**Hand-over after the visit: belt conveyor with plasma treatment gantry**

The customer bonds and prints plastic and metal parts. Today they are wiped with solvent by hand, and adhesion varies. He wants a belt conveyor with a gantry over it, whose plasma head cleans and activates the top of each part as it passes. Other bonding shops ask for the same; plan on 200 a year.

**Parts and pace**
- Parts up to 400 mm wide and 90 mm high; up to 15 kg spread over the belt.
- Narrow parts run at up to 18 m/min. Parts of full width need at least 1 m/min.
- The jet works 20 mm above the part. Part height changes once or twice a shift, with the machine at rest.
- Plasma power up to 1500 W.

**Where it stands**
- Between two tables: conveyor 1500 mm long, belt 500 mm wide, belt top 750 mm above the floor. The floor is out of level by up to 5 mm.
- At most 900 mm across everything, because of the aisle, and 1600 mm high with the head at its highest.
- At most 120 kg empty, for his pallet truck. Generator and controls travel on the machine.
- Dry hall, eight hours a day.

**Supplies and safety**
- Single-phase 220 V, 50 or 60 Hz, from a 16 A outlet.
- Air at 0.2 to 0.35 MPa through 8 mm tube.
- One stop button ends all motion and the plasma. All touchable metal is earthed. Electrical equipment to IEC 60204-1.

**Our means**
We have the usual machine builder's shop: sawing, turning, milling, grinding, sheet metal work, welding and assembly. Regular suppliers do castings, forgings, extrusions, mouldings, rubber, printed parts, circuit boards, coatings and standard drive components.

# The design

**One head that moves, or many that stand still**

The outlet sets the pace. A jet that leaves a turning nozzle 13 mm off its axis, slanted out by 30 degrees, draws a circle of radius 13 + 20 × tan 30° = 24.5 mm on the part, so its track is 49 mm wide. Fixed heads across 400 mm would number nine. At 1500 W each they need 13.5 kW, and the outlet gives 220 × 16 = 3.5 kW. So one head sweeps across the belt.

At 500 mm/s a 420 mm pass takes about 0.9 s with its reversal. A belt at 1.5 m/min then advances 23 mm a pass, about half a track. For narrow parts the head stands still and the belt runs fast.

**A flat belt under the jet**

The 20 mm gap needs a belt that doesn't sag, so it slides on a stainless bed. An 8 mm plate spanning from end to end would weigh about 40 kg, 30 more than a 2 mm sheet, and take the machine from about 95 to 125 kg. The 2 mm sheet lies instead on four 30 × 30 bearers, 415 mm apart. Its ends are folded down and screwed to the outer two.

Load and half the belt press with about 167 N. At a friction of 0.3 that is 50 N, or 1.6 N m at the 32 mm roller radius. A 120 W gearmotor gives 9 N m at 90 rpm, which is 18 m/min on a 64 mm roller.

Set in line with the roller, the 215 mm motor would reach 297 + 215 = 512 mm from the middle. With 389 mm on the other side that is 901 mm before any coupling. It hangs under the bed instead and drives through a 1:1 chain at 214 mm centres; the guard stands only 58 mm off the rail.

At the motor's rated torque the chain pulls 9 / 0.0229 = 393 N, 60.5 mm from the shoulder of the shaft's 15 mm nose: 72 MPa in mild steel. Normal running gives about 13 MPa. A sharp corner at the shoulder could start a crack, so the nose runs into it with a radius of 1.5 mm. The notch still raises the 72 MPa to about 115, under the 150 or so that turned S235 bears in endless reversed bending.

The drive roller is a steel tube welded to its shaft and lagged with rubber for grip. The tail roller turns on a fixed axle, since two M8 screws must pull its ends separately to tension and track the belt. Its bearing hubs are bonded, because a weld would pull the seats. Both rollers taper by 0.5 mm a side over their outer 130 mm to centre the belt.

**A frame that takes fixings anywhere**

A welded frame of 40 × 40 × 2 steel tube weighs 2.4 kg/m, slotted aluminium profile about 1.8. The slots decide it: generator, control box, gantry, hose and cables all fasten without drilled frames. Profiles are sawn and joined by 36 die-cast gussets. The side rails are 40 × 80, with milled bearing blocks at the drive end. The M8 feet have 22 mm of thread in the legs, so raising one by 5 mm leaves 17.

**The sweep**

A ball screw of 10 mm lead would have to turn at 3000 rpm for 500 mm/s, where a stepper has little torque left. A toothed belt on 18-tooth pulleys moves 90 mm a turn and needs 333 rpm.

The moving mass is about 6 kg. Stopping from 500 mm/s in 16 mm takes 7.8 m/s², so 47 N. The drive is rated at 70 N and peaks at 130.

The beam is its own extrusion, 50 × 60, because one section holds both belt runs and the grooves for two hardened 10 mm rods. Four grooved rollers run on the rods, the lower two on eccentrics that take up play. The torch hangs 107.5 mm in front of the rods. Even with all 60 N there, the moment is 6.5 N m, or 118 N on rods 55 mm apart.

The buffers leave 460 mm of stroke. Limit sensors trip 20 mm before each, which leaves 420 mm of working travel.

**Height by hand**

Height changes only once or twice a shift, so a motor, brake and third controlled axis would earn little. An M6 screw lifts the slide and holds it by itself; four bolts clamp it to the posts. Acetal glides 99 mm long, ribbed into the posts' slots, keep the beam from leaning.

The slide travels 100 mm, which at a 20 mm gap serves parts up to 84 mm. Above that, a second set of holes raises the torch by 20 mm. The price is a slow setting, 1 mm a turn, and eight screws to undo for the second holes.

**A spinning nozzle around a standing electrode**

A motor beside the torch would need a belt and a wider head. A frameless 60 mm motor sits round the spindle instead, between two 6005 bearings. The drive is rated at 0.3 N m and turns the nozzle at 2000 rpm.

High voltage must not stand across the gap to the spindle. The lead therefore runs down a fixed, earthed stainless tube, and the only bare live parts are the electrode and its holder at the foot. The arc strikes across 2 mm to the nozzle. A carbon brush carries its return past the bearings.

**How the pieces are made**

At 200 a year, the aluminium plates, blocks and clamps are milled from 6061, with bearing seats bored to fit. Shafts, shields, barrel and nozzle are turned. Cabinets are laser-cut and folded from 1.2 and 1.5 mm steel, then powder coated; the parts they are welded to are coated with them. Torch housing and heat sink are sawn from extrusions, which give their ribs without milling. Motors, bearings, chain, belts, ceramics, switchgear and connectors are bought.

**Hose and cables**

One 26 mm conduit carries high voltage, air, spindle and speed cables and earth. Its free loop is 550 mm long and reaches over the whole sweep and height, where socket and tie are at most about 310 mm apart. It is tied to the top bar, runs down behind the far post and plugs into the generator. The slide's cable runs down the near post and along the rail.

Either of two stop buttons drops a contactor that feeds all three drives and the plasma. The one on the control box is only 366 mm above the floor and faces the table at the drive end. The second therefore sits on the near rail, 730 mm up, on the same side as the generator's controls; its cable runs down the near leg and into the control box.

**Assembly and service**

Stand first, then the generator and control box, each built aside. Next come rails, bed and rollers, the belt spliced round them, the second stop button and the chain drive. The slide is built on the bench and hung on the posts; torch and conduit go on last. Nozzle and electrode come off from below, with pin and box spanners.

**Check against the brief**

- Conveyor 1500 mm: met. The heads of the two tension screws stand out 8 mm at the tail end, so the tail plates end at 1492. The tail axle keeps 32 mm of take-up before it meets them, more than the 25 after which the belt itself would pass 1500.
- Belt 500 mm wide, top at 750 mm: met at the taped edges; the carrying face lies at 749.
- Uneven floor: met, 17 mm of thread left.
- Part width 400 mm: met; travel and track cover 469.
- Part height 90 mm at a 20 mm gap: met, up to 104, with the second holes above 84.
- 15 kg: met, 1.6 N m needed of 9. Spread evenly, it leaves the bed sagging about 0.7 mm between bearers, little beside the 20 mm gap.
- 18 m/min: met in motion. Full width at 1 m/min: met in motion, up to 1.5. Whether the plasma activates the parts at either pace isn't shown and must be tried on his materials. Evenness is to be tested, since at full sweep speed the head moves 15 mm in each turn of the nozzle.
- Width 900 mm: met, 812 over the slide and its cable.
- Height 1600 mm: met; the free hose can't rise above about 1450.
- 120 kg with generator and controls on board: about 95 by estimate, to be weighed. Forks from the side would squeeze the two generator cables under the middle long rail, so these must move to its flank.
- 1500 W: missed at 198 V, where an estimated 1180 W is left; to be tested at 220 V. IEC 60204-1 still counts mains 10% low as normal, so the transformer's ratio and the series choke must be worked out again for full power there.
- 16 A outlet: an estimated 14.3 A, to be tested. Full power at 198 V would draw about 14.3 × 220 / 198 = 15.9 A, too close to 16 for an estimate, so the current must be measured there as well.
- 50 or 60 Hz: not shown for the belt motor, which must be ordered for both; the rest runs on rectified mains.
- Air: met; the regulator covers 0.05 to 0.4 MPa and takes 8 mm tube.
- Eight-hour duty: to be tested, above all the lip seal on the fixed tube and the cables in the free loop, which bend about 16,000 times in that time.
- Stop button, earthing and IEC 60204-1: the circuits are there, to be tested. The height of the controls is missed: the standard asks for at least 600 mm above the floor, and all but the second stop button lie at 315 to 489. They must move up, for instance to the near rail.

Weak spots: guarding and extraction are missed. The slide's belt and the moving carriage are open to hands, and there is no extraction hood, so the machine needs a hood round the portal, with a door switch that drops the contactor and a spigot for each site's exhaust. How its openings let parts through but keep hands out has to be worked out, within the 25 kg and 88 mm of width still free. The control box's buttons face the table at the drive end, low above the floor, and its door swings about 210 mm out past the conveyor's end. That table would have to be open below; the customer must be asked, and his answer isn't in yet. Some plugs on the generator's control board can be swapped, so these functions are tried before the plasma is first lit.

The model that follows has no hood yet, and its transformer and choke are still those for 220 V. The hood, the height of the controls, the path of the two generator cables, and the power and current at 198 V hold up its release.

design.py (build123d, millimetres) builds the pieces and their assembly, and ends with product, the parts list, where each made piece names the folder of its shop programs. Its other words: bodies: what moves as one, the first standing still; joins: how the copies of a body hold; joints: a tree, each at 0 in the pose drawn; holds_by: the pair that keeps a setting, or hand, or load; stops: copies that meet at the end of a range; couples: gears, screws, belts and cables; cables: drawn only; order: each copy with the way it comes from, and how far; show: about six seconds of the product at work; carries: the load of its use; yearly: how many are made in a year; spec: the ratings, loads, sizes and flows of such a product; drives: what moves each axis; tools: tool points with their payload. Part 1 of 5:

FILE: design.py
"""Conveyor plasma treater: a 1500 x 500 belt under a portal whose cross slide carries one rotary torch."""
import math
from contextlib import contextmanager

from build123d import *


# ---------------------------------------------------------------- standard sizes
PITCH = {3: 0.5, 4: 0.7, 5: 0.8, 6: 1.0, 8: 1.25}  # ISO metric coarse
CLEAR = {3: 3.4, 4: 4.5, 5: 5.5, 6: 6.6, 8: 9}
SINK = {3: 6.5, 4: 8, 5: 10, 6: 11, 8: 14}
CAP_HEAD = {3: (5.5, 3, 2.5), 4: (7, 4, 3), 5: (8.5, 5, 4), 6: (10, 6, 5), 8: (13, 8, 6)}  # ISO 4762: across, high, key
BUTTON_HEAD = {3: (5.7, 1.65, 2), 4: (7.6, 2.2, 2.5), 5: (9.5, 2.75, 3), 6: (10.5, 3.3, 4), 8: (14, 4.4, 5)}  # ISO 7380
B6901, B6001, B6004, B6005 = (12, 24, 6, 15.8), (12, 28, 8, 17.1), (20, 42, 12, 27), (25, 47, 12, 32)  # bore, outside, width, inner ring
TIGHT, SNUG = 0.01, 0.02  # k6 over a bearing's bore, N7 under its outside
CLINCH = {3: (4.2, 6.3, 1.5), 4: (5.4, 7.9, 2)}  # self-clinching nuts: hole, across, high
LEAD, SEAM = 0.5, 0.6  # lead-in chamfers, and the depth of a seam

# ---------------------------------------------------------------- stand
LENGTH, BELT_W, HEIGHT = 1500, 500, 750
P = 40  # 40-series profile, slot 8
SLOT, LIP, SLOT_DEEP, CORE = 8.2, 4.5, 12.2, 6.8
INNER = BELT_W / 2 + 7  # the side rails' inner faces
RAIL_Y, OUTER = INNER + P / 2, INNER + P
RAIL_Z = HEIGHT - P
LEG_X = (280, LENGTH - 280)
LEG_FOOT, LEG_TOP = 45, HEIGHT - 2 * P
TIE_Z = (150, 475, LEG_TOP - P / 2)
SHELF_Y = 35  # the third long rail, under the generator's rear
GUSSET_W, GUSSET_T, GUSSET_HOLE = 36, 5, 22
FOOT_D, FOOT_H, FOOT_STUD, FOOT_ANCHOR_R = 88, 41, 26, 27

# ---------------------------------------------------------------- conveyor
BLOCK_L, BLOCK_WEB, CAP_T, TAIL_T = 100, 12, 3, 10
TAIL_END = LENGTH - CAP_HEAD[8][1]  # the tension screws' heads stand out behind the tail plates
RAIL_L = TAIL_END - BLOCK_L - TAIL_T
BELT_T, BELT_EDGE, EDGE_T = 2, 14, 1
ROLLER_D, ROLLER_L, TUBE_WALL, LAGGING = 64, BELT_W + 10, 2, 2
CROWN, CROWN_L = 0.5, 130  # both ends of a roller taper so much a side, over this length, and centre the belt
ROLLER_Z = HEIGHT - EDGE_T - BELT_T - ROLLER_D / 2
DRIVE_X, TAIL_X = 55, 1440
SHAFT_D, SHAFT_NOSE, NOSE_L, DISC_T, DISC_SUNK = 25, 15, 66, 8, 5  # the discs lie back in the tube to leave room for their welds
HUB_L, AXLE_D, AXLE_END = 20, 22, RAIL_Y + 10
TAKE_UP_Z, TAKE_UP_W, TAKE_UP_L = RAIL_Z + 1.5, 12, 76  # the tail axle's slot in the rails' inner walls
BEARER, BEARER_LIP, BEARER_Z = 30, 2.2, RAIL_Z + P / 2
BED_X, BED_T, BED_SCREW_Y = (110, 1390), 2, 170
BEARER_X = [BED_X[0] + BED_T + BEARER / 2 + k * (BED_X[1] - BED_X[0] - 2 * BED_T - BEARER) / 3 for k in range(4)]
SPLICE_X, SPLICE_W, SPLICE_T = 535, 40, 0.5
FILLER_L = 36

# ---------------------------------------------------------------- chain drive
CHAIN_PITCH, CHAIN_ROLLER, CHAIN_LINKS, TEETH = 9.525, 6.35, 60, 15  # 06B-1
CENTRES, CHAIN_SLOPE = (CHAIN_LINKS - TEETH) / 2 * CHAIN_PITCH, 55
CHAIN_OUT, SPROCKET_T, SPROCKET_L, SPROCKET_HUB = 32.5, 5.3, 25, 34
KEY, KEY_L, KEY_OUT = 5, 20, 22  # DIN 6885
MOTOR_PLATE_T, GEARHEAD, GEARHEAD_PCD = 5, 90, 104
PLATE_BOLTS = [(22, RAIL_Z), (88, RAIL_Z), (118, RAIL_Z - P / 2)]  # x, z; the last is in the rail's slot
GUARD_R, GUARD_GAP, GUARD_OUT, GUARD_T, GUARD_FACE = 52, 9, 58, 1.5, 3
PLATE_STUD = (130, 38)
PILLAR_S = (85, 140)  # along the chain

# ---------------------------------------------------------------- portal and height setting
POST_X, POST_H = 800, 362
POST_TOP = HEIGHT + POST_H
LIFT = (-17, 83)
POST_GAP, POST_PLATE_T, POST_PLATE_W, POST_PLATE_Z, POST_BOLT_Z = 15, 13, 76, (-50, 49), (-40, 38)
POST_PLATE_SCREWS = [(y, z) for y in (-28, 28) for z in (-8, 8)]
GLIDE_W, GLIDE_T, GLIDE_RIB, GLIDE_SCREWS = 36, 5, (SLOT - 0.05, 4), [(11, -22), (-11, 22)]
GLIDE_X, POST_BOLT_SUNK = POST_GAP - GLIDE_T, 6
SLIDE_NUT_L = 12  # a third nut, locked in each post's slot, keeps the nozzle off the belt
JACK_Y, JACK_OUT, JACK_BOLT_Y, KNOB_L = 78, 7, 12, 18
JACK_NUT_Z, JACK_NUT_BOLT = (-22, -4), -11

# ---------------------------------------------------------------- cross slide, about the pulleys' plane and the beam's middle
SLIDE_X, SLIDE_Z = 742, 985
BEAM_END, BEAM_FRONT, BEAM_BACK, BEAM_H, CHANNEL = 335, -27, 23, 60, 28
ROD_D, ROD_X, ROD_Z = 10, -20.5, 27.5
PORTS = [(x, z) for x in (-14, 14) for z in (-19.5, 19.5)]
PULLEY_TEETH, TOOTH_PITCH, TOOTH_BELT_W = 18, 5, 15  # HTD 5M
PULLEY_R = PULLEY_TEETH * TOOTH_PITCH / (2 * math.pi)
BELT_BACK, BELT_LAND, BELT_TOOTH = 1.13, 0.57, 2.06
PULLEY_Y, IDLER_Y = -370, 360
HEAD_W, HEAD_L, HEAD_WALL, HEAD_Z, HEAD_SEAMS = 64, 66, 10, (-38, 35), (-17, -27)  # the drive block
IDLER_W, IDLER_L, IDLER_WALL, IDLER_H, IDLER_PIN, TENSION_Z = 54, 44, 6, 70, 10, 19
POCKET_H, COVER_T, GROOVE_W, RIB_R = 49, 8, 4.4, 2
HEAD_GROOVES, IDLER_GROOVES = range(-20, 21, 10), (-27.5, -10, 10, 27.5)
HEAD_COVER_SCREWS = [(x, z) for x in (-28, 28) for z in (-30, 30)]
IDLER_COVER_SCREWS = [(-23.5, 0), (23.5, 0)]
HEAD_BLANKS, LANTERN_BLANKS = [(-52, z) for z in (29, -13, -21, -33)], [(-21, 14), (-21, 38), (0, 8)]  # spare bracket holes, closed by screws
IDLER_BLANKS, IDLER_TOP_BLANKS = [(30, 29), (30, -29)], [(-16, 12), (12, 34)]
PULLEY_BEARING_Z = (-34, 29)
LANTERN_W, LANTERN_H, LANTERN_SEAM, LANTERN_SCREWS = 60, 63, 52, [(x, y) for x in (-24.5, 24.5) for y in (-12.5, 12.5)]
STEPPER_W, STEPPER_L, STEPPER_HOLES, STEPPER_PILOT = 57, 70, 47.14, 38.1  # NEMA 23
COUPLING_Z, COUPLING_L, WINDOW_Z = 56, 34, 37
BUFFER_L, BUFFER_W = 10, 22
JUNCTION, JUNCTION_EAR, JUNCTION_SOCKET = (24, 44, 44), 29, 13  # on the drive block's back

# ---------------------------------------------------------------- carriage
SWEEP_AT = -40.5
CAR_L, CAR_H, CAR_T, CAR_BACK = 190, 118, 12, -29
STROKE = BEAM_END - BUFFER_L - CAR_L / 2
WHEEL_R, WHEEL_W, WHEEL_Y, ECCENTRIC = 10.5, 12, 50, 0.5
WHEEL_Z = ROD_Z + ROD_D / 2 + WHEEL_R
WHEELS = [(y, z) for z in (WHEEL_Z, -WHEEL_Z) for y in (-WHEEL_Y, WHEEL_Y)]
BUSH_RECESS = (4.5, 132, 27)  # deep, long and high: room for a spanner on the eccentrics
HOOD_T, HOOD_Z, HOOD_SCREWS = 24, BEAM_H / 2 + 0.6, [(y, z) for y in (-89.5, 89.5) for z in (39.5, 52)]
FLAG_Y, FLAG_W, BRAKING = 76, 20, 20  # from 500 mm/s the carriage stops in 16
SWEEP = STROKE - BRAKING  # where the outer sensors trip
SENSOR_Y = (-SWEEP - FLAG_Y - FLAG_W / 2, -244, SWEEP + FLAG_Y + FLAG_W / 2)
GRIP_L, GRIP_H, GRIP_T, GRIP_SUNK = 70, 26.6, 6.8, 5.5
GRIP_SCREWS = [(y, z) for y in (-22.5, 22.5) for z in (-10.2, 10.2)]
ANVIL_SCREWS = [(y, z) for y in (-89.5, 89.5) for z in (-8, 8)]
ADAPTER_W, ADAPTER_T, ADAPTER_Z, ADAPTER_CHAMFER = 168, 18, (-50, 68), 2
ADAPTER_SCREWS = [(y, z) for y in (-72, 72) for z in (-36, 52)]
MOUNT_W, MOUNT_H, MOUNT_T = 144, 84, 8
MOUNT_SCREWS = [(y, z) for y in (-61, 61) for z in (-26, 26)]
SADDLE_W, SADDLE_T, SADDLE_H, SADDLE_NOTCH_Z = 100, 10, 150, -54
SADDLE_SCREWS, TORCH_RAISE = [(y, z) for y in (-15, 15) for z in (-28, 28)], 20  # a second set of holes raises the torch for tall parts
BAND_D, BAND_H, BAND_FOOT, BAND_BOLT_Y, BAND_Z = 100, 14, 80, 32, (0.5, 90.5)
EAR_TURN, EAR_R, EAR_W, SLIT, PIN_TURN = 135, 54, 16, 3.2, 215
BAND_BLANK, NECK_BLANK = 36.5, (250, -6)  # along the band's foot; turn and height on the neck

# ---------------------------------------------------------------- torch, above the lower face of its body
TORCH_D, TORCH_DROP, NECK_D, NECK_L, SHIELD_T = 90, 75, 60, 22, 15
RIBBED_D, RIBBED_TOP, TORCH_TOP, TIE_R = 93, 90, 168, 38
STATOR_D, STATOR_Z, ROTOR_BORE = 60, 42, 33
SPINDLE_BEARING_Z, SPINDLE_Z, SPINDLE_BORE, SPIGOT = (-14, 87), (-36, 124), 19, 4
DECK_Z = RIBBED_TOP + SHIELD_T + SPIGOT
BARREL_D, BARREL_END, NOZZLE_D, NOZZLE_L, OUTLET_SLANT = 34, -116, 50, 24, 30
SLEEVE_Z, SLEEVE_D, SLEEVE_RING_Z, FINE = (-90, -40), 26.3, -83, 1.5
CHAMBER_D, THROAT_D, CONE_Z, NOZZLE_THREAD_Z = 21, 8, (-116, -98), -105  # the arc's channel
PIN_HOLE_R, HOOK_HOLE = 18, (45, -98)  # for the spanners on nozzle and barrel
SEAL_D, SEAL_T, ELECTRODE_D, ELECTRODE_L = 25, 4, 17, 26
LANCE_D, LANCE_TUBE, LANCE_Z = 16, (17, 13), (-46, 140)  # its ends; the tube's outside and bore
INSULATOR_BORE, INSULATOR_Z, SWIRL_Z, CONTACT_Z = 9, (-70, 0), (-80, -70), (-90, -58)
HV_D, HV_BARE, HV_Z = 6, 4.6, (20, 166)  # the high-voltage lead with and without its screen, and where it is screened
HOLDER_D, HOLDER_Z, HUB_TOP, RIM_H = 70, (126, 137), 146, 2
PILLAR_W, PILLAR_R, PILLAR_TURNS = 12, 29, (30, 150, 270)  # the holder's legs
AIR_R, AIR_TURN, AIR_Z, FITTING_H = 15.5, 60, 131, 14
WIRE_R, WIRE_TURN, WIRE_WAY_R, WIRE_WAY_D, LUG_R = 28.5, 205, 25.5, 14, 17
EARTH_R, EARTH_TURN = 24, 95
COLLAR_Z, COLLAR_D, COLLAR_L = 110, 36, 7
BRUSH_TURN, HALL_TURN, HALL_R, HALL_HOLES = 90, 330, 25.5, 20
GLAND_SCREW_R, HOSE_D, HOSE_PITCH, HOSE_SEAT, CAP_HOLE = 25, 26, 6.5, 10, 33

# ---------------------------------------------------------------- generator, about the middle of its front's lower edge
GEN_X, GEN_Y, GEN_W, GEN_D, GEN_H = 776, -288, 262, 420, 358
SKIN, PANEL_T, RETURN = 1.2, 1.5, 20
FAN_AT, FAN_W, FAN_HOLES = (52, 82), 140, 124.5
DISPLAY_AT, METER_AT, KNOB_AT, BUTTON_AT = (36, 286), (-73, 300), (40, 189), [(-73, 228), (-73, 145)]
VENT_AT, VENT_D, VENT_PITCH = [(262, 255), (262, 100)], 6, (14, 12)
COVER_SCREWS = [(y, z) for y in (12, GEN_D - 12) for z in (16, 165, 300)] + [(GEN_D / 2, 12)]
SHELF_Z = 243
HOSE_AT, AIR_AT, MAINS_AT, LINK_AT, REGULATOR_AT = (-85, 32), (-100, 190), (92, 26), (55, 60), (10, 190)  # on the rear
SOCKET_FLANGE, SOCKET_NOSE, SOCKET_BACK, PLUG_L, PLUG_ROOM = 4, 12, 14, 40, 18  # the torch's connector
TOP_SLOT = (42, 255)
SINK_AT, SINK_W, SINK_L, SINK_H = (55, 160), 110, 230, 48
SINK_FEET = [(x, y) for x in (-51, 51) for y in (-90, 90)]
BRIDGE_Y, RECTIFIER_Y, BOARD_RISE = -62, 58, 25
THERMOSTAT_AT, THERMOSTAT_TAB, THERMOSTAT_PINS = (-24, -36), 1.3, [(x, 22, 2.7) for x in (-2.54, 2.54)]  # TO-220, beside the bridge
INVERTER, INVERTER_HOLES = (104, 220), [(x, y) for x in (-44, 44) for y in (-104, -32, 104)]
CONTROL, CONTROL_AT, CONTROL_HOLES = (110, 130), (-60, 135), [(x, y) for x in (-50, 50) for y in (-60, 10, 60)]
ON_FLOOR = {"Transformer": ((-62, 200), (80, 80)), "Series choke": ((-62, 100), (44, 44)), "Precharge relay": ((18, 364), (42, 0)),
            "Mains filter": ((80, 323), (0, 50)), "Air valve": ((-15, 284), (0, 24)), "Flow switch": ((-85, 350), (16, 0))}  # place, screw pattern
ON_SHELF = {"Generator supply": ((62, 185), (50, 150)), "Spindle driver": ((-52, 270), (70, 44))}
ANCHOR_X, GEN_STUD, CABLE_WAYS = 118, (112, 386), ((42, 30), (370, 50))
INVERTER_PLUGS = {"mains": (18, 102), "transformer": (-42, -60), "control": (26, -103), "precharge": (-22, 102)}
CONTROL_PLUGS = {name: (x, y) for y, row in ((-57, {"meter": -33, "start": -21, "stop": -10, "fan": 1, "knob": 14, "display": 29}), (-6, {"supply": 46}), (24, {"inverter": 45}),
                                             (57, {"speed": -37, "spindle": -23, "valve": -12, "flow": -2, "link": 9, "sense": 20, "relay": 30})) for name, x in row.items()}
BRIDGE_POSTS = [(x, y) for x in (-18, 0, 18) for y in (-10, 10)]

# ---------------------------------------------------------------- control box, about the middle of its back's lower edge
BOX_W, BOX_H, BOX_D, BOX_Z, DOOR_D, DOOR_GAP = 300, 305, 164, 137, 18, 2
BOX_Y, HANGER_Y, HANGER_W, HANGER_T = 100, (-60, 50), 30, 3
DOOR_X = -BOX_D - DOOR_GAP - DOOR_D
HINGE, HINGE_EYE, LUG_T, DOOR_SWING = (DOOR_X + 6.5, 6.5 - BOX_W / 2), 3.97, 5, 99
BOX_BOLT_Z = [z - BOX_Z for z in TIE_Z[:2]]
STOP_AT, START_AT, SELECTOR_AT, LATCH_AT = (-90, 229), (-32, 229), [(37, 229), (83, 215)], (102, 92)
LATCH_SCREW_Z = (-20, 44)
CHASSIS_Y, CHASSIS_Z, CHASSIS_OFF, CHASSIS_T = (-125, 105), (36, 272), 12, 2
CHASSIS_SCREWS = [(y, z) for y in (-115, 95) for z in (46, 262)]
DIN_Z, DIN_L, DIN_SCREW_Y = (219, 84), 220, (-112, 92)  # about 40 stay free above, between and below the rows
DIN_UNITS = {"Breaker": (0, -84, 36, 82, 72), "Contactor": (0, -38, 45, 78, 84), "Control supply": (0, 34, 88, 90, 60),
             "Terminal row": (1, -74, 56, 46, 44), "Stepper driver": (1, -22, 34, 108, 78), "PLC": (1, 42, 82, 90, 74)}  # rail, y, wide, high, deep
GLAND_WAYS = (("Terminal row", 0, -33.5), ("Stepper driver", 1, 0), ("Terminal row", 3, 0), ("PLC", 0, 0), ("Terminal row", 1, -12.5))  # the terminal over each gland, and how far beside it the gland lies
WIRE_ENTRY = 24  # behind a unit's front
MAINS_WIRE, PANEL_WIRE = 3.6, 2.5  # across H07V-K 2.5 mm2 and H05V-K 1 mm2
INLET_AT, INLET_CUT, BOX_STUD, DOOR_STUD = (-70, 44), (32, 25), (-110, 36), (-100, 140)
FRAME_STUD = (-30, 50)  # under the box
SPEED_AT, SPEED_BOX = (-92, 108), (128, 80, 78)
HANDLE_AT, HANDLE_L, HANDLE_H = (-92, -25), 120, 18
STOP_BOX_X, STOP_BOX, STOP_LUG = 400, (68, 53), (46, 3)  # the second stop button, on the near rail: wide and deep; its lugs' screws and thickness

X, Y, Z = Vector(1, 0, 0), Vector(0, 1, 0), Vector(0, 0, 1)
UP, DOWN = (Align.CENTER, Align.CENTER, Align.MIN), (Align.CENTER, Align.CENTER, Align.MAX)
CUT = Mode.SUBTRACT


# ================================================================ features
def facing(point, way, along=None):
    """A place whose z looks along way and whose x along along."""
    return Location(Plane(origin=point, z_dir=way, x_dir=along or (Y if abs(way.X) > 0.9 else Y.cross(way) if abs(way.Y) < 0.01 else Z.cross(way))))


def polar(radius, turn, z=0):
    return Vector(radius * math.cos(math.radians(turn)), radius * math.sin(math.radians(turn)), z)


def grid(a, b):
    return sorted({(i * a / 2, j * b / 2) for i in (-1, 1) for j in (-1, 1)})


def block(x, y, z, mode=Mode.ADD):
    """A box between two values on each axis."""
    with Locations(tuple(sum(v) / 2 for v in (x, y, z))):
        Box(*(abs(b - a) for a, b in (x, y, z)), mode=mode)


def span(size):
    return -size / 2, size / 2


def boss(d, length, way, *points):
    with Locations(*[facing(p, way) for p in points]):
        Cylinder(d / 2, length, align=UP)


def drill(d, depth, way, *points):
    """Holes into faces that look along way."""
    with Locations(*[facing(p, way) for p in points]):
        Cylinder(d / 2, depth, align=DOWN, mode=CUT)


def tap(m, depth, way, *points):
    """Blind threads, drilled three pitches deeper."""
    drill(m, depth, way, *points)
    drill(m - PITCH[m], depth + 3 * PITCH[m], way, *points)


def counterbore(m, sink, depth, way, *points):
    drill(CLEAR[m], depth, way, *points)
    drill(SINK[m], sink, way, *points)


def seat(d, depth, way, point):
    """A bore with its lead-in."""
    drill(d, depth, way, point)
    with Locations(facing(point, way)):
        Cone(d / 2, d / 2 + LEAD, LEAD, align=DOWN, mode=CUT)


def seam(start, end, way):
    """A V-groove in a face that looks along way."""
    start, end = Vector(start), Vector(end)
    run = (end - start).normalized()
    prism([(-SEAM, 0), (0, -SEAM), (SEAM, 0)], (end - start).length, Plane(origin=start, x_dir=way.cross(run), z_dir=run), CUT)


def pad(wide, high, corner, length, way, point, along=None, mode=Mode.ADD):
    """A rectangle with round corners, raised along way; a pocket if it is cut with a negative length."""
    with BuildSketch(Plane(facing(point, way, along))) as outline:
        RectangleRounded(wide, high, corner) if corner else Rectangle(wide, high)
    extrude(outline.sketch, amount=length, mode=mode)


def prism(points, length, plane=Plane.XY, mode=Mode.ADD):
    with BuildSketch(plane) as outline:
        Polygon(*points, align=None)
    extrude(outline.sketch, amount=length, dir=plane.z_dir, mode=mode)


def turned(*points):
    """A half section (radius, z), revolved about z."""
    with BuildSketch(Plane.XZ) as half:
        Polygon(*points, align=None)
    revolve(half.sketch, axis=Axis.Z)


def hexagon(flats, length, z=0, mode=Mode.ADD):
    with BuildSketch(Plane.XY.offset(z)) as outline:
        RegularPolygon(flats / 2, 6, major_radius=False)
    extrude(outline.sketch, amount=length, mode=mode)


def flange(start, end, out, up, height, t, ears=0):
    """A square bend of inside radius t on a sheet's edge, which runs from start to end on its outer face."""
    start, end = Vector(start), Vector(end)
    run = (end - start).normalized()
    with BuildSketch(Plane(origin=start, x_dir=out, z_dir=out.cross(up))) as bend:
        with Locations((0, 2 * t)):
            Circle(2 * t)
            Circle(t, mode=CUT)
            Rectangle(2 * t, 2 * t, align=(Align.MIN, Align.MAX), mode=Mode.INTERSECT)
    extrude(bend.sketch, amount=(end - start).length, dir=run)
    pad((end - start).length + 2 * ears, t, 0, height - 2 * t, up, (start + end) / 2 + out * 1.5 * t + up * 2 * t, run)


def tray(middle, u, v, up, wide, high, deep, t, closed=True):
    """A sheet with four flanges; wide lies along u, high along v, both outside."""
    middle, a, b = Vector(middle), wide / 2 - 2 * t, high / 2 - 2 * t
    pad(2 * a, 2 * b, 0, t, up, middle, u)
    for s in (-1, 1):
        flange(middle + u * s * a - v * b, middle + u * s * a + v * b, u * s, up, deep, t, t - 0.3)
        flange(middle + v * s * b - u * a, middle + v * s * b + u * a, v * s, up, deep, t, (1 + closed) * t - 0.3)


def ring(inside, outside, length):
    with BuildPart() as part:
        Cylinder(outside / 2, length, align=UP)
        Cylinder(inside / 2, length, align=UP, mode=CUT)
    return part.part


def rod(d, length):
    with BuildPart() as part:
        Cylinder(d / 2, length, align=UP)
        chamfer(part.edges().filter_by(GeomType.CIRCLE), min(LEAD, d / 12))
    return part.part


# ================================================================ standard parts
def make_cap_screw(m, length):
    across, high, key = CAP_HEAD[m]
    with BuildPart() as screw:
        turned((0, -length), (0.4 * m, -length), (m / 2, 0.1 * m - length), (m / 2, 0), (across / 2, 0), (across / 2, 0.9 * high), (across / 2 - 0.1 * high, high), (0, high))
        hexagon(key, -0.55 * high, high, CUT)
    return screw.part


def make_button_screw(m, length):
    across, high, key = BUTTON_HEAD[m]
    with BuildPart() as screw:
        turned((0, -length), (0.4 * m, -length), (m / 2, 0.1 * m - length), (m / 2, 0), (across / 2, 0), (across / 2, 0.2 * high), (0.42 * across, 0.62 * high), (0.65 * key, high), (0, high))
        hexagon(key, -0.6 * high, high, CUT)
    return screw.part


def make_set_screw(m, length):
    with BuildPart() as screw:
        turned((0, -length), (0.3 * m, -length), (m / 2, 0.2 * m - length), (m / 2, 0), (0, 0))
        hexagon(m / 2, -0.4 * length, 0, CUT)
    return screw.part


def make_nut(m, flats, high):
    with BuildPart() as nut:
        hexagon(flats, high)
        drill(m, high, Z, (0, 0, high))
    return nut.part


def make_hammer_nut(length=19, thick=5, neck=2.2):
    """Turned and tight: its shoulders lie on z = 0, the slot runs along x."""
    with BuildPart() as nut:
        prism([(-length / 2, 0), (-length / 2, -thick / 2), (thick / 2 - length / 2, -thick), (length / 2 - thick / 2, -thick), (length / 2, -thick / 2), (length / 2, 0)], 7.8, Plane.YZ.offset(-3.9))
        with BuildSketch() as rib:
            Rectangle(7.8, 7.8)
            fillet([v for v in rib.vertices() if v.X * v.Y > 0], 3.6)  # the other two corners stop it at a quarter turn
        extrude(amount=neck)
        drill(6, thick + neck, Z, (0, 0, neck))
    return nut.part


def make_slide_nut():
    """Its shoulders lie on z = 0, the slot runs along x."""
    with BuildPart() as nut:
        side = [(3.9, 2.2), (3.9, 0), (7.5, 0), (7.5, -2.5), (4, -6)]
        prism(side[::-1] + [(-u, v) for u, v in side], SLIDE_NUT_L, Plane.YZ.offset(-SLIDE_NUT_L / 2))
        drill(6, 8.2, Z, (0, 0, 2.2))
    return nut.part


def make_inner_ring(bearing):
    bore, _, width, shoulder = bearing
    r, mid = shoulder / 2, width / 2
    with BuildPart() as part:
        turned((bore / 2, 0), (r, 0), (r, mid - 2), (r - 1, mid - 1), (r - 1, mid + 1), (r, mid + 2), (r, width), (bore / 2, width))
    return part.part


def make_outer_ring(bearing):
    """With its balls and both seals."""
    _, outside, width, shoulder = bearing
    r, mid, land = shoulder / 2 + 0.02, width / 2, outside / 2 - (outside - shoulder) / 6
    with BuildPart() as part:
        turned((r, 0.3), (land, 0.3), (land, 0), (outside / 2, 0), (outside / 2, width), (land, width), (land, width - 0.3), (r, width - 0.3),
               (r, mid + 2), (r - 1, mid + 1), (r - 1, mid - 1), (r, mid - 2))
    return part.part


def make_circlip(groove, outside, thick):
    """DIN 471."""
    with BuildPart() as clip:
        add(ring(groove, outside, thick))
        block((0, outside), span(groove / 5), (0, thick), CUT)
    return clip.part


def make_o_ring(bore, cord):
    with BuildPart() as seal:
        Torus((bore + cord) / 2, cord / 2)
    return seal.part


def make_clinch_nut(m):
    hole, across, high = CLINCH[m]
    with BuildPart() as nut:
        turned((m / 2, -0.9), (hole / 2, -0.9), (hole / 2, 0), (across / 2, 0), (across / 2, high), (m / 2, high))
    return nut.part


def make_standoff(m, length, flats):
    """Hexagon spacer, its stud below z = 0."""
    with BuildPart() as spacer:
        hexagon(flats, length)
        boss(m, 2 * m, -Z, (0, 0, 0))
        drill(m, 3 * m, Z, (0, 0, length))
    return spacer.part


def make_cable_gland(m, flats, bore):
    """It bears on z = 0, its thread below."""
    with BuildPart() as gland:
        hexagon(flats, 4)
        turned((0, -8), (m / 2, -8), (m / 2, 6), (flats / 2, 6), (flats / 2, 16), (bore / 2 + 1.5, 20), (0, 20))
        drill(bore, 28, Z, (0, 0, 20))
    return gland.part


# ================================================================ stand
def t_slot(half, lip, deep, wide):
    """One slot of a profile whose face lies at y = half."""
    side = [(SLOT / 2, half + 1), (SLOT / 2, half - lip)]
    side += [(SLOT / 2 + 2, half - lip), (SLOT / 2 + 2, half - 2), (wide, half - 2)] if lip > 3 else [(wide, half - lip)]
    side += [(wide, wide + 2.4), (half - deep - 2.4, half - deep)]
    return side + [(-u, v) for u, v in side[::-1]]


def profile_section(cells=1):
    """40 x 40 or 40 x 80, slot 8."""
    tall = cells * P
    cores = [(k - (cells - 1) / 2) * P for k in range(cells)]
    with BuildSketch() as section:
        RectangleRounded(P, tall, 2)
        slots = [Location((0, v), turn) for v in cores for turn in (90, 270)] + [Location((0, cores[-1]), 0), Location((0, cores[0]), 180)]
        with Locations(*slots):
            Polygon(*t_slot(P / 2, LIP, SLOT_DEEP, 10.5)[::-1], align=None, mode=CUT)
        with Locations(*[(0, v) for v in cores]):
            Circle(CORE / 2, mode=CUT)
        with Locations(*grid(P - 9.6, tall - 9.6)):
            Rectangle(5.6, 5.6, mode=CUT)
        if cells == 2:
            side = [(6, -13.5), (12, -7.5), (18, -7.5), (18, 7.5), (12, 7.5), (6, 13.5)]
            Polygon(*side, *[(-u, v) for u, v in side[::-1]], align=None, mode=CUT)
    return section.sketch


def bearer_section():
    """30 x 30, slot 8."""
    with BuildSketch() as section:
        RectangleRounded(BEARER, BEARER, 2.5)
        with PolarLocations(0, 4):
            Polygon(*t_slot(BEARER / 2, BEARER_LIP, 9, 8.25)[::-1], align=None, mode=CUT)
        Circle(CORE / 2, mode=CUT)
    return section.sketch


def profile(length):
    with BuildPart() as bar:
        extrude(profile_section(), amount=length)
    return bar.part


def make_leg():
    with BuildPart() as leg:
        add(profile(LEG_TOP - LEG_FOOT))
        drill(8, 28, -Z, (0, 0, 0))
    return leg.part


def make_cross_tie():
    return profile(2 * INNER)


def make_long_rail():
    return profile(LEG_X[1] - LEG_X[0] - P)


def make_post():
    return profile(POST_H)


def make_gusset():
    """Die-cast corner bracket; the corner lies on y."""
    with BuildPart() as gusset:
        prism([(0, 0), (P, 0), (P, GUSSET_T), (GUSSET_T, P), (0, P)], GUSSET_W, Plane.XZ.offset(-GUSSET_W / 2))
        block((GUSSET_T, P), span(GUSSET_W - 7), (GUSSET_T, P), CUT)
        drill(CLEAR[6], GUSSET_T, -Z, (GUSSET_HOLE, 0, 0))
        drill(CLEAR[6], GUSSET_T, -X, (0, 0, GUSSET_HOLE))
    return gusset.part


def make_foot_pad():
    with BuildPart() as foot:
        turned((0, 0), (FOOT_D / 2 - 1, 0), (FOOT_D / 2, 1), (FOOT_D / 2, 10), (FOOT_D / 2 - 3, 13), (19, 24), (16, 27), (0, 27))
        drill(16, 12, Z, (0, 0, 27))
        drill(14, 15, Z, *[(0, y, 27) for y in span(2 * FOOT_ANCHOR_R)])  # for floor bolts
        drill(CLEAR[8], 27, Z, *[(0, y, 27) for y in span(2 * FOOT_ANCHOR_R)])
    return foot.part


def make_foot_stud():
    with BuildPart() as stud:
        boss(16, 12, Z, (0, 0, 15))
        hexagon(17, FOOT_H - 27, 27)
        boss(8, FOOT_STUD, Z, (0, 0, FOOT_H))
    return stud.part


def make_post_cap():
    with BuildPart() as cap:
        pad(P, P, 2, CAP_T, Z, (0, 0, 0))
        boss(CORE + 0.1, 10, -Z, (0, 0, 0))
    return cap.part


# ================================================================ conveyor
def make_side_rail(side):
    """Along z from the drive end, y up; side is the way along x that its inner face looks."""
    with BuildPart() as rail:
        extrude(profile_section(2), amount=RAIL_L)
        for way, z in ((-Z, 0), (Z, RAIL_L)):
            drill(8, 20, way, (0, -P / 2, z), (0, P / 2, z))
        drill(7, P, X, *[(P / 2, BEARER_Z - RAIL_Z, x - BLOCK_L) for x in BEARER_X])  # key holes for the bearers' screws
        pad(2 * TAKE_UP_L, TAKE_UP_W, 5.5, -3, X * side, (side * P / 2, TAKE_UP_Z - RAIL_Z, RAIL_L), Z, CUT)
    return rail.part


def make_near_rail():
    return make_side_rail(1)


def make_far_rail():
    return make_side_rail(-1)


def make_bearer():
    with BuildPart() as bearer:
        extrude(bearer_section(), amount=2 * INNER)
        drill(8, 20, -Z, (0, 0, 0))
        drill(8, 20, Z, (0, 0, 2 * INNER))
    return bearer.part


def make_bed():
    """Its sliding face lies on z = 0."""
    half = (BED_X[1] - BED_X[0]) / 2
    with BuildPart() as bed:
        block(span(2 * half - 4 * BED_T), span(BELT_W), (-BED_T, 0))
        for s in (-1, 1):
            x = s * (half - 2 * BED_T)
            flange((x, -BELT_W / 2, 0), (x, BELT_W / 2, 0), X * s, -Z, BEARER, BED_T)
            drill(CLEAR[6], BED_T, X * s, *[(s * half, y, -BED_T - BEARER / 2) for y in (-BED_SCREW_Y, BED_SCREW_Y)])
    return bed.part


def make_bearing_block(side):
    """It carries the rail's slots on to the end; side is the way along y that its inner face looks."""
    axis = (DRIVE_X, side * P / 2, ROLLER_Z - RAIL_Z)
    with BuildPart() as part:
        block((CAP_T, BLOCK_L), span(P), span(2 * P))
        block((0, BLOCK_L), span(SLOT), (P - 3, P), CUT)
        for z in span(P):
            block((0, BLOCK_L), (-side * P / 2, -side * (P / 2 - 3)), (z - SLOT / 2, z + SLOT / 2), CUT)
        counterbore(8, BLOCK_L - BLOCK_WEB - CAP_T, BLOCK_L, -X, *[(CAP_T, 0, z) for z in span(P)])
        seat(B6004[1] - SNUG, B6004[2], Y * side, axis)
        drill(32, P if side > 0 else B6004[2] + 3, Y * side, axis)
        if side > 0:
            tap(6, 13, -Y, *[(x, -P / 2, z - RAIL_Z) for x, z in PLATE_BOLTS[:2]])
    return part.part


def make_near_bearing_block():
    return make_bearing_block(1)


def make_far_bearing_block():
    return make_bearing_block(-1)


def make_end_cap():
    with BuildPart() as cap:
        pad(P, 2 * P, 2, CAP_T, Z, (0, 0, 0), X)
        for y in span(P):
            block(span(P), (y - 1.5, y + 1.5), (CAP_T - 1.5, CAP_T), CUT)
        boss(SINK[8] + 0.1, 8, -Z, *[(0, y, 0) for y in span(P)])
    return cap.part


def make_slot_filler():
    with BuildPart() as filler:
        side = [(SLOT / 2, 0), (SLOT / 2, -LIP), (SLOT / 2 + 0.6, -LIP), (SLOT / 2 - 1, -LIP - 2)]
        prism(side[::-1] + [(-u, v) for u, v in side], FILLER_L, Plane.YZ.offset(-FILLER_L / 2))
    return filler.part


def make_cable_clip():
    """It snaps into a slot that runs along x."""
    with BuildPart() as clip:
        side = [(4, 9.5), (7, 5), (7, 0), (SLOT / 2, 0), (SLOT / 2, -LIP), (SLOT / 2 + 0.6, -LIP), (SLOT / 2 - 1, -LIP - 2)]
        prism(side[::-1] + [(-u, v) for u, v in side], 14, Plane.YZ.offset(-7))
        block(span(14), span(SLOT - 3), (-LIP - 2, -1), CUT)
        drill(7.1, 14, X, (7, 0, 3.6))
    return clip.part


def make_tail_plate():
    with BuildPart() as plate:
        pad(P, 2 * P, 2, TAIL_T, Z, (0, 0, 0), X)
        drill(CLEAR[8], TAIL_T, -Z, (0, -P / 2, 0), (0, P / 2, 0), (0, TAKE_UP_Z - RAIL_Z, 0))
    return plate.part


def keyway(z):
    pad(KEY_L, KEY, KEY / 2 - 0.01, -3, X, (SHAFT_NOSE / 2, 0, z), Z, CUT)


def make_drive_shaft():
    """Along z, the sprocket's end up."""
    r, end = (B6004[0] + TIGHT) / 2, INNER + B6004[2]
    nose, tip = (SHAFT_NOSE - 0.02) / 2, end + NOSE_L
    with BuildPart() as shaft:
        turned((0, -end), (r - LEAD, -end), (r, LEAD - end), (r, -INNER), (SHAFT_D / 2, -INNER), (SHAFT_D / 2, INNER), (r, INNER), (r, end - LEAD), (r - LEAD, end),
               (nose, end), (nose, tip - LEAD), (nose - LEAD, tip), (0, tip))
        fillet(shaft.edges().filter_by(GeomType.CIRCLE).group_by(Axis.Z)[-3].sort_by(SortBy.LENGTH)[0], 1.5)  # where the nose meets its shoulder
        keyway(OUTER + KEY_OUT)
    return shaft.part


def make_roller_disc():
    r = ROLLER_D / 2 - LAGGING - TUBE_WALL - 0.1
    with BuildPart() as disc:
        turned((SHAFT_D / 2 + 0.05, 0), (r - LEAD, 0), (r, LEAD), (r, DISC_T), (SHAFT_D / 2 + 0.05, DISC_T))
    return disc.part


def make_drive_tube():
    return ring(ROLLER_D - 2 * LAGGING - 2 * TUBE_WALL, ROLLER_D - 2 * LAGGING, ROLLER_L)


def crowned_tube(wall):
    r = ROLLER_D / 2
    with BuildPart() as tube:
        turned((r - wall, 0), (r - CROWN, 0), (r, CROWN_L), (r, ROLLER_L - CROWN_L), (r - CROWN, ROLLER_L), (r - wall, ROLLER_L))
    return tube.part


def make_lagging():
    return crowned_tube(LAGGING)


def make_tail_tube():
    return crowned_tube(TUBE_WALL)


def make_tail_hub():
    """Its outer face lies on z = 0; the bearing sits 3 below it."""
    r, bore, floor = ROLLER_D / 2 - TUBE_WALL - 0.1, (B6004[1] - SNUG) / 2, -3 - B6004[2]
    with BuildPart() as hub:
        turned((bore + LEAD, 0), (bore, -LEAD), (bore, floor), (bore - 3, floor), (bore - 3, -HUB_L), (r - LEAD, -HUB_L), (r, LEAD - HUB_L), (r, 0))
    return hub.part


def make_tail_axle():
    """Along z, y up; its tongues slide in the rails, and the jack screws cross them."""
    r, clip, drop = (B6004[0] - 0.01) / 2, ROLLER_L / 2 - 3, TAKE_UP_Z - ROLLER_Z
    half = [(AXLE_D / 2, clip - B6004[2]), (r, clip - B6004[2]), (r, clip), (9.5, clip), (9.5, clip + 1.3), (r, clip + 1.3), (r, AXLE_END - LEAD), (r - LEAD, AXLE_END), (0, AXLE_END)]
    with BuildPart() as axle:
        turned(*[(u, -z) for u, z in half[::-1]], *half)
        for s in (-1, 1):
            for flat in (-1, 1):
                block(span(AXLE_D), (drop + flat * (TAKE_UP_W / 2 - 0.1), flat * AXLE_D), (s * (INNER - 0.5), s * AXLE_END), CUT)
        drill(8, AXLE_D, X, *[(AXLE_D / 2, drop, z) for z in span(2 * RAIL_Y)])
    return axle.part


def make_belt():
    """About the drive roller; both edges are taped."""
    run = TAIL_X - DRIVE_X
    with BuildPart() as belt:
        for y, wide, t in ((-BELT_W / 2, BELT_W, BELT_T), (-BELT_W / 2, BELT_EDGE, BELT_T + EDGE_T), (BELT_W / 2 - BELT_EDGE, BELT_EDGE, BELT_T + EDGE_T)):
            with BuildSketch(Plane.XZ.offset(y)):
                with Locations((run / 2, 0)):
                    SlotCenterToCenter(run, ROLLER_D + 2 * t)
                    SlotCenterToCenter(run, ROLLER_D, mode=CUT)
            extrude(amount=wide)
    return belt.part


def make_splice_strip():
    """PTFE-coated glass cloth like the belt's face, cut on the bias so that it gives round the rollers."""
    with BuildPart() as strip:
        block(span(SPLICE_W), span(BELT_W - 2 * BELT_EDGE - 1), (0, SPLICE_T))
        drill(6, SPLICE_T, -Z, (0, 50, 0))
    return strip.part


# ================================================================ chain drive: x runs from the roller down to the motor, z out from the rail's face
def on_motor_plate(x, z):
    p = Vector(x - DRIVE_X, z - ROLLER_Z).rotate(Axis.Z, CHAIN_SLOPE)
    return p.X, p.Y


GEARHEAD_HOLES = [(CENTRES + x, y) for x, y in grid(GEARHEAD_PCD / math.sqrt(2), GEARHEAD_PCD / math.sqrt(2))]


def make_motor_plate():
    with BuildPart() as plate:
        with BuildSketch():
            with Locations((CENTRES / 2, 0)):
                SlotCenterToCenter(CENTRES, 2 * GUARD_R - 4)
            with Locations((CENTRES, 0)):
                RectangleRounded(GEARHEAD + 12, 2 * GUARD_R - 4, 6)
            with Locations(Location(on_motor_plate(138, 570), CHAIN_SLOPE)):
                RectangleRounded(70, 110, 4)
            Circle(11, mode=CUT)
            with Locations((CENTRES, 0)):
                SlotCenterToCenter(6, 38, mode=CUT)
            with Locations(*GEARHEAD_HOLES):  # the slots set the chain's slack
                SlotCenterToCenter(6, CLEAR[6], mode=CUT)
            with Locations(*[on_motor_plate(*p) for p in PLATE_BOLTS], *[(s, 0) for s in PILLAR_S]):
                Circle(CLEAR[6] / 2, mode=CUT)
        extrude(amount=MOTOR_PLATE_T)
    return plate.part


def make_gearmotor():
    """90 frame: gearhead, finned motor, fan cowl and terminal box."""
    with BuildPart() as motor:
        pad(GEARHEAD, GEARHEAD, 6, -80, Z, (0, 0, 0), X)
        boss(34, 4, Z, (0, 0, 0))
        turned((0, -80), (43, -80), (43, -165), (45, -165), (45, -208), (40, -215), (0, -215))
        with Locations((0, 0, -122)), PolarLocations(43, 16):
            Box(5, 5, 76, mode=CUT)
        pad(50, 56, 4, 30, Y, (-10, 38, -50), X)
        drill(SHAFT_NOSE + 0.1, 24, Z, (0, 0, 4))
        drill(6, 16, Z, *[(x - CENTRES, y, 0) for x, y in GEARHEAD_HOLES])
    return motor.part


def make_gearmotor_shaft():
    with BuildPart() as shaft:
        with Locations((0, 0, -20)):
            add(rod(SHAFT_NOSE - 0.02, 58))
        keyway(KEY_OUT)
    return shaft.part


def make_key():
    with BuildPart() as key:
        pad(KEY_L, KEY, KEY / 2 - 0.01, KEY, X, (SHAFT_NOSE / 2 - 3, 0, 0), Z)
    return key.part


CHAIN_R = CHAIN_PITCH / 2 / math.sin(math.pi / TEETH)


def make_sprocket():
    """Teeth about z = 0, hub below; a gap and the keyway point along x."""
    tips, low = CHAIN_R + 1.9, SPROCKET_T / 2 - SPROCKET_L
    with BuildPart() as sprocket:
        with BuildSketch(Plane.XY.offset(-SPROCKET_T / 2)):
            Circle(tips)
            with PolarLocations(CHAIN_R, TEETH):
                Circle(0.52 * CHAIN_ROLLER, mode=CUT)
                Polygon((-1.3, -3), (3, -4.9), (3, 4.9), (-1.3, 3), align=None, mode=CUT)
        extrude(amount=SPROCKET_T)
        boss(SPROCKET_HUB, SPROCKET_L - SPROCKET_T, Z, (0, 0, low))
        drill(SHAFT_NOSE, SPROCKET_L, -Z, (0, 0, low))
        block((0, SHAFT_NOSE / 2 + 2.3), span(KEY), (low, SPROCKET_T), CUT)
        drill(6, SPROCKET_HUB / 2, X, (SPROCKET_HUB / 2, 0, KEY_OUT - CHAIN_OUT))
    return sprocket.part


def round_two_wheels(s, centres, radius, pitches, pitch, rise=0):
    """The point s pitches along a loop round two like wheels, from the top of the first."""
    run, r = centres / pitch, radius + rise
    if s < run:
        return Vector(s * pitch, r)
    if s < run + pitches / 2:
        return Vector(centres, 0) + polar(r, 90 - (s - run) * 360 / pitches)
    if s < 2 * run + pitches / 2:
        return Vector(centres - (s - run - pitches / 2) * pitch, -r)
    return polar(r, 270 - (s - 2 * run - pitches / 2) * 360 / pitches)


def make_chain():
    with BuildPart() as chain:
        for z in (-5.4, 2.9):
            with BuildSketch(Plane.XY.offset(z)):
                with Locations((CENTRES / 2, 0)):
                    SlotCenterToCenter(CENTRES, 2 * CHAIN_R + 8.2)
                    SlotCenterToCenter(CENTRES, 2 * CHAIN_R - 8.2, mode=CUT)
            extrude(amount=2.5)
        with Locations(*[round_two_wheels(s, CENTRES, CHAIN_R, TEETH, CHAIN_PITCH) for s in range(CHAIN_LINKS)]):
            Cylinder(CHAIN_ROLLER / 2, 5.8)
            Cylinder(1.64, 13.5)
    return chain.part


def make_guard_band():
    with BuildPart() as band:
        with BuildSketch():
            SlotCenterToCenter(CENTRES, 2 * GUARD_R)
            SlotCenterToCenter(CENTRES, 2 * (GUARD_R - GUARD_T), mode=CUT)
            with Locations((0, -GUARD_R)):
                Rectangle(0.2, 10, mode=CUT)  # welded seam
        extrude(amount=GUARD_OUT - GUARD_GAP - GUARD_FACE)
    return band.part

def make_guard_face():
    with BuildPart() as face:
        with BuildSketch():
            SlotCenterToCenter(CENTRES, 2 * GUARD_R)
        extrude(amount=GUARD_FACE)
        fillet(face.edges().group_by(Axis.Z)[-1], 2)
    return face.part


def make_guard_pillar():
    with BuildPart() as pillar:
        add(rod(14, GUARD_OUT - GUARD_FACE - MOTOR_PLATE_T))
        tap(6, 14, -Z, (0, 0, 0))
    return pillar.part


# ================================================================ height setting
def make_post_plate():
    """Its face toward the beam lies on x = 0."""
    with BuildPart() as plate:
        pad(POST_PLATE_W, POST_PLATE_Z[1] - POST_PLATE_Z[0], 6, POST_PLATE_T, X, (0, 0, sum(POST_PLATE_Z) / 2))
        block((GLIDE_X, POST_PLATE_T), span(GLIDE_W + 0.05), POST_PLATE_Z, CUT)
        counterbore(6, POST_BOLT_SUNK, POST_PLATE_T, -X, *[(0, 0, z) for z in POST_BOLT_Z])
        counterbore(5, POST_PLATE_T - 6, POST_PLATE_T, X, *[(POST_PLATE_T, y, z) for y, z in POST_PLATE_SCREWS])
        drill(3, GLIDE_X, -X, *[(0, y, z) for y, z in GLIDE_SCREWS])
    return plate.part


def make_glide():
    """It slides on the post's face, and its rib in the post's slot, where it keeps the two nuts straight."""
    (wide, high), nut = GLIDE_RIB, SLIDE_NUT_L / 2 + 0.2
    with BuildPart() as glide:
        block((0, GLIDE_T), span(GLIDE_W), POST_PLATE_Z)
        block((GLIDE_T, GLIDE_T + high), span(wide), (POST_BOLT_Z[0] + nut, POST_BOLT_Z[1] - nut))
        block((GLIDE_T, GLIDE_T + high / 2), span(wide), (POST_PLATE_Z[0], POST_BOLT_Z[0] - 4))  # lower, so that it passes over the stop nut
        drill(CLEAR[6], GLIDE_T, -X, *[(0, 0, z) for z in POST_BOLT_Z])
        counterbore(3, GLIDE_T / 2, GLIDE_T, X, *[(GLIDE_T, y, z) for y, z in GLIDE_SCREWS])
    return glide.part


def make_height_block():
    """Its back lies on x = 0."""
    with BuildPart() as part:
        pad(42, 20, 4, 2 * JACK_OUT, -X, (0, 0, 0))
        counterbore(6, 2 * JACK_OUT - GUSSET_T, 2 * JACK_OUT, -X, *[(-2 * JACK_OUT, y, 0) for y in span(2 * JACK_BOLT_Y)])
        drill(CLEAR[6], 20, Z, (-JACK_OUT, 0, 10))
    return part.part


def make_height_knob():
    """The screw's collar; the screw is turned at its head with a 5 key."""
    with BuildPart() as knob:
        turned((3, 0), (4.2, 0), (4.2, 4), (6.5, 10), (6.5, KNOB_L - LEAD), (6, KNOB_L), (3, KNOB_L))
    return knob.part


def make_height_nut():
    """Its face toward the beam lies on x = 0."""
    with BuildPart() as nut:
        pad(40, JACK_NUT_Z[1] - JACK_NUT_Z[0], 2, POST_GAP - 1, X, (0, 0, sum(JACK_NUT_Z) / 2))
        counterbore(5, POST_GAP - 7, POST_GAP, X, *[(POST_GAP - 1, y, JACK_NUT_BOLT) for y in span(2 * JACK_BOLT_Y)])
        drill(6, 20, Z, (POST_GAP - JACK_OUT, 0, JACK_NUT_Z[1]))
    return nut.part


# ================================================================ cross slide
BEAM_BACK_HOLES = [(s * RAIL_Y + y, z) for s in (-1, 1) for y, z in POST_PLATE_SCREWS] + [(JACK_Y + y, JACK_NUT_BOLT) for y in span(2 * JACK_BOLT_Y)]
SENSOR_X = 5


def beam_section():
    """x as in the slide, y up."""
    top = BEAM_H / 2
    with BuildSketch() as section:
        Polygon((BEAM_FRONT, 0), (BEAM_BACK, 0), (BEAM_BACK, top - 1), (BEAM_BACK - 1, top), (ROD_X, top), (ROD_X, ROD_Z - 1.5), (BEAM_FRONT, ROD_Z - 1.5), align=None)
        Polygon((BEAM_FRONT, 0), (-6, 0), (-6, CHANNEL / 2), (BEAM_FRONT, CHANNEL / 2), align=None, mode=CUT)  # the belt's front run
        Polygon((-2, 0), (17, 0), (17, 14.5), (11, 14.5), (8.5, 17), (8.5, 25), (-9, 25), (-9, 18), (-2, 18), align=None, mode=CUT)  # its return
        with Locations((ROD_X, ROD_Z)):
            Circle(ROD_D / 2, mode=CUT)
        with Locations(*[(x, z) for x, z in PORTS if z > 0]):
            Circle((5 - PITCH[5]) / 2, mode=CUT)
        with Locations((-6, top), (17, top)):
            Rectangle(3, 2, mode=CUT)
        mirror(about=Plane.XZ)
    return section.sketch


def make_beam():
    """Along z, which runs toward the motor; y is up."""
    with BuildPart() as beam:
        extrude(beam_section(), amount=BEAM_END, both=True, dir=Z)
        for s in (-1, 1):
            drill(5, 14, Z * s, *[(x, z, s * BEAM_END) for x, z in PORTS])
        drill(5, 7, X, *[(BEAM_BACK, z, -y) for y, z in BEAM_BACK_HOLES])
        drill(3, 6, Y, *[(SENSOR_X, BEAM_H / 2, -y - dy) for y in SENSOR_Y for dy in (-5, 5)])
    return beam.part


def make_guide_rod():
    return rod(ROD_D, 2 * BEAM_END)


def make_buffer():
    """It saddles the end of a rod and lies on the beam, with the end block behind it; about the rod's axis."""
    front, low, top = CAR_BACK + 1 - ROD_X, -1.5, IDLER_H / 2 - ROD_Z
    with BuildPart() as buffer:
        with BuildSketch():
            with Locations((front + BUFFER_W / 2, (low + top) / 2)):
                RectangleRounded(BUFFER_W, top - low, 1)
            Circle(ROD_D / 2, mode=CUT)
            Polygon((0, -2), (BUFFER_W, -2), (BUFFER_W, BEAM_H / 2 - ROD_Z), (0, BEAM_H / 2 - ROD_Z), align=None, mode=CUT)
        extrude(amount=BUFFER_L / 2, both=True)
    return buffer.part


def end_box(wide, z, length, wall, pocket, way):
    """A pulley's housing: its wall against the beam lies on y = 0, and it is open toward way."""
    pad(wide, z[1] - z[0], 2, length, way, (0, 0, sum(z) / 2), X)
    pad(pocket, POCKET_H, 8.5, wall - length, way, way * length, X, CUT)
    pad(38, 22, 8.5, wall, way, (0, 0, 0), X, CUT)
    drill(CLEAR[5], wall, -way, *[(x, 0, z) for x, z in PORTS])


def make_drive_block():
    axis = PULLEY_Y + BEAM_END
    with BuildPart() as part:
        end_box(HEAD_W, HEAD_Z, HEAD_L, HEAD_WALL, 48, -Y)
        drill(B6901[1] - 3, HEAD_Z[1] - HEAD_Z[0], Z, (0, axis, HEAD_Z[1]))
        drill(B6901[1] + 2, HEAD_Z[1], Z, (0, axis, HEAD_Z[1]))  # the lower bearing passes here
        seat(B6001[1] - SNUG, HEAD_Z[1] - PULLEY_BEARING_Z[1], Z, (0, axis, HEAD_Z[1]))
        seat(B6901[1] - SNUG, -POCKET_H / 2 - PULLEY_BEARING_Z[0], Z, (0, axis, -POCKET_H / 2))
        tap(4, 7, Z, *[(x, axis + y, HEAD_Z[1]) for x, y in LANTERN_SCREWS])
        tap(3, 8, -Y, *[(x, -HEAD_L, z) for x, z in HEAD_COVER_SCREWS])
        tap(3, 8, -X, *[(-HEAD_W / 2, y, z) for y, z in HEAD_BLANKS])
        tap(4, 8, X, *[(HEAD_W / 2, axis, z) for z in span(2 * JUNCTION_EAR)])
        for z in HEAD_SEAMS:
            seam((-HEAD_W / 2, 0, z), (-HEAD_W / 2, -HEAD_L, z), -X)
    return part.part


def make_idler_block():
    with BuildPart() as part:
        end_box(IDLER_W, span(IDLER_H), IDLER_L, IDLER_WALL, 41, Y)
        for s in (-1, 1):
            pad(IDLER_PIN + 0.1, IDLER_PIN + 6, 4.5, (POCKET_H - IDLER_H) / 2, Z * s, (0, IDLER_Y - BEAM_END, s * IDLER_H / 2), X, CUT)
        tap(3, 8, Y, *[(x, IDLER_L, z) for x, z in IDLER_COVER_SCREWS])
        tap(3, 7, -X, *[(-IDLER_W / 2, y, z) for y, z in IDLER_BLANKS])
        tap(3, 7, Z, *[(x, y, IDLER_H / 2) for x, y in IDLER_TOP_BLANKS])
    return part.part


def ribbed_cover(wide, y, grooves):
    pad(wide, y[1] - y[0], 2, COVER_T, Z, (0, sum(y) / 2, 0), X)
    for middle in grooves:
        block(span(wide), (middle - GROOVE_W / 2, middle + GROOVE_W / 2), (COVER_T - 4, COVER_T), CUT)
    fillet(edges().filter_by(Axis.X).group_by(Axis.Z)[-1].sort_by(Axis.Y)[1:-1], RIB_R)


def make_drive_cover():
    with BuildPart() as cover:
        ribbed_cover(HEAD_W, HEAD_Z, HEAD_GROOVES)
        counterbore(3, 4, COVER_T, Z, *[(x, z, COVER_T) for x, z in HEAD_COVER_SCREWS])
    return cover.part


def make_idler_cover():
    with BuildPart() as cover:
        ribbed_cover(IDLER_W, span(IDLER_H), IDLER_GROOVES)
        drill(CLEAR[3], COVER_T, -Z, *[(x, z, 0) for x, z in IDLER_COVER_SCREWS])
        counterbore(4, 4, COVER_T, Z, *[(0, z, COVER_T) for z in span(2 * TENSION_Z)])
    return cover.part


def toothed_wheel():
    """18 teeth HTD 5M between two flanges, about z = 0."""
    face = TOOTH_BELT_W + 2
    with BuildSketch(Plane.XY.offset(-face / 2)) as teeth:
        Circle(PULLEY_R - BELT_LAND)
        with PolarLocations(PULLEY_R - BELT_LAND - 0.5, PULLEY_TEETH, 10):
            Circle(1.75, mode=CUT)
    extrude(teeth.sketch, amount=face)
    boss(33, 1.5, Z, (0, 0, face / 2), (0, 0, -face / 2 - 1.5))


def make_slide_pulley():
    with BuildPart() as pulley:
        toothed_wheel()
        boss(22, 10, Z, (0, 0, 10))
        drill(B6001[0], 30, Z, (0, 0, 20))
        drill(4, 11, X, (11, 0, 15))
    return pulley.part


def make_idler_wheel():
    with BuildPart() as wheel:
        toothed_wheel()
        drill(14.1, 20, Z, (0, 0, 10))
    return wheel.part


def make_idler_sleeve():
    """The inner rings of the idler's two bearings, with their spacers."""
    with BuildPart() as sleeve:
        half = [(7, 10.05), (8.5, 10.05), (8.5, TENSION_Z - 2.5), (IDLER_PIN / 2, TENSION_Z - 2.5)]
        turned(*[(r, -z) for r, z in half[::-1]], *half)
    return sleeve.part


def make_idler_pin():
    with BuildPart() as pin:
        with Locations((0, 0, -IDLER_H / 2)):
            add(rod(IDLER_PIN - 0.01, IDLER_H))
        drill(4, IDLER_PIN, Y, *[(0, IDLER_PIN / 2, z) for z in span(2 * TENSION_Z)])
    return pin.part


def make_pulley_shaft():
    low, top, r = PULLEY_BEARING_Z[0], PULLEY_BEARING_Z[1] + B6001[2], (B6001[0] - 0.01) / 2
    end = COUPLING_Z + 14
    with BuildPart() as shaft:
        turned((0, low - 3.5), (r - LEAD, low - 3.5), (r, low - 3), (r, low - 1.1), (5.75, low - 1.1), (5.75, low), (r, low), (r, top), (8, top), (8, COUPLING_Z),
               (4.99, COUPLING_Z), (4.99, end - LEAD), (4.5, end), (0, end))
        block(span(12), (5.5, 8), (10, 20), CUT)  # flats for the set screws
        block((4.5, 8), span(12), (COUPLING_Z + 1, end), CUT)
    return shaft.part


def make_slide_belt():
    """About the drive pulley; x runs to the idler."""
    run = IDLER_Y - PULLEY_Y
    count = round(2 * run / TOOTH_PITCH) + PULLEY_TEETH
    tooth = [(-0.3, 0), (-0.14, BELT_TOOTH), (0.14, BELT_TOOTH), (0.3, 0)]
    inside = [round_two_wheels((k + u) % count, run, PULLEY_R, PULLEY_TEETH, TOOTH_PITCH, -BELT_LAND - deep) for k in range(count) for u, deep in tooth]
    with BuildPart() as belt:
        with BuildSketch():
            with Locations((run / 2, 0)):
                SlotCenterToCenter(run, 2 * (PULLEY_R + BELT_BACK))
            Polygon(*inside[::-1], align=None, mode=CUT)
        extrude(amount=TOOTH_BELT_W / 2, both=True)
    return belt.part


def make_coupling_housing():
    """It centres on the upper bearing and holds its outer ring down."""
    top = (0, 0, LANTERN_H)
    with BuildPart() as housing:
        pad(LANTERN_W, LANTERN_W, 4, LANTERN_H - 8, Z, (0, 0, 0))
        pad(HEAD_W, HEAD_W, 3, -8, Z, top)
        drill(24, LANTERN_H, Z, top)
        seat(STEPPER_PILOT + 0.1, LANTERN_H - 14, Z, top)
        seat(B6001[1] + 0.04, PULLEY_BEARING_Z[1] + B6001[2] - HEAD_Z[1], -Z, (0, 0, 0))
        counterbore(4, LANTERN_H - 20, LANTERN_H, Z, *[(x, y, LANTERN_H) for x, y in LANTERN_SCREWS])
        tap(4, 10, Z, *[(x, y, LANTERN_H) for x, y in grid(STEPPER_HOLES, STEPPER_HOLES)])
        tap(3, 8, -X, *[(-LANTERN_W / 2, y, z) for y, z in LANTERN_BLANKS])
        pad(11, 32, 4.5, -13, -X, (-LANTERN_W / 2, 0, WINDOW_Z), Y, CUT)  # window to the coupling's screws
        seam((0, -LANTERN_W / 2, 0), (0, -LANTERN_W / 2, LANTERN_SEAM), -Y)
    return housing.part
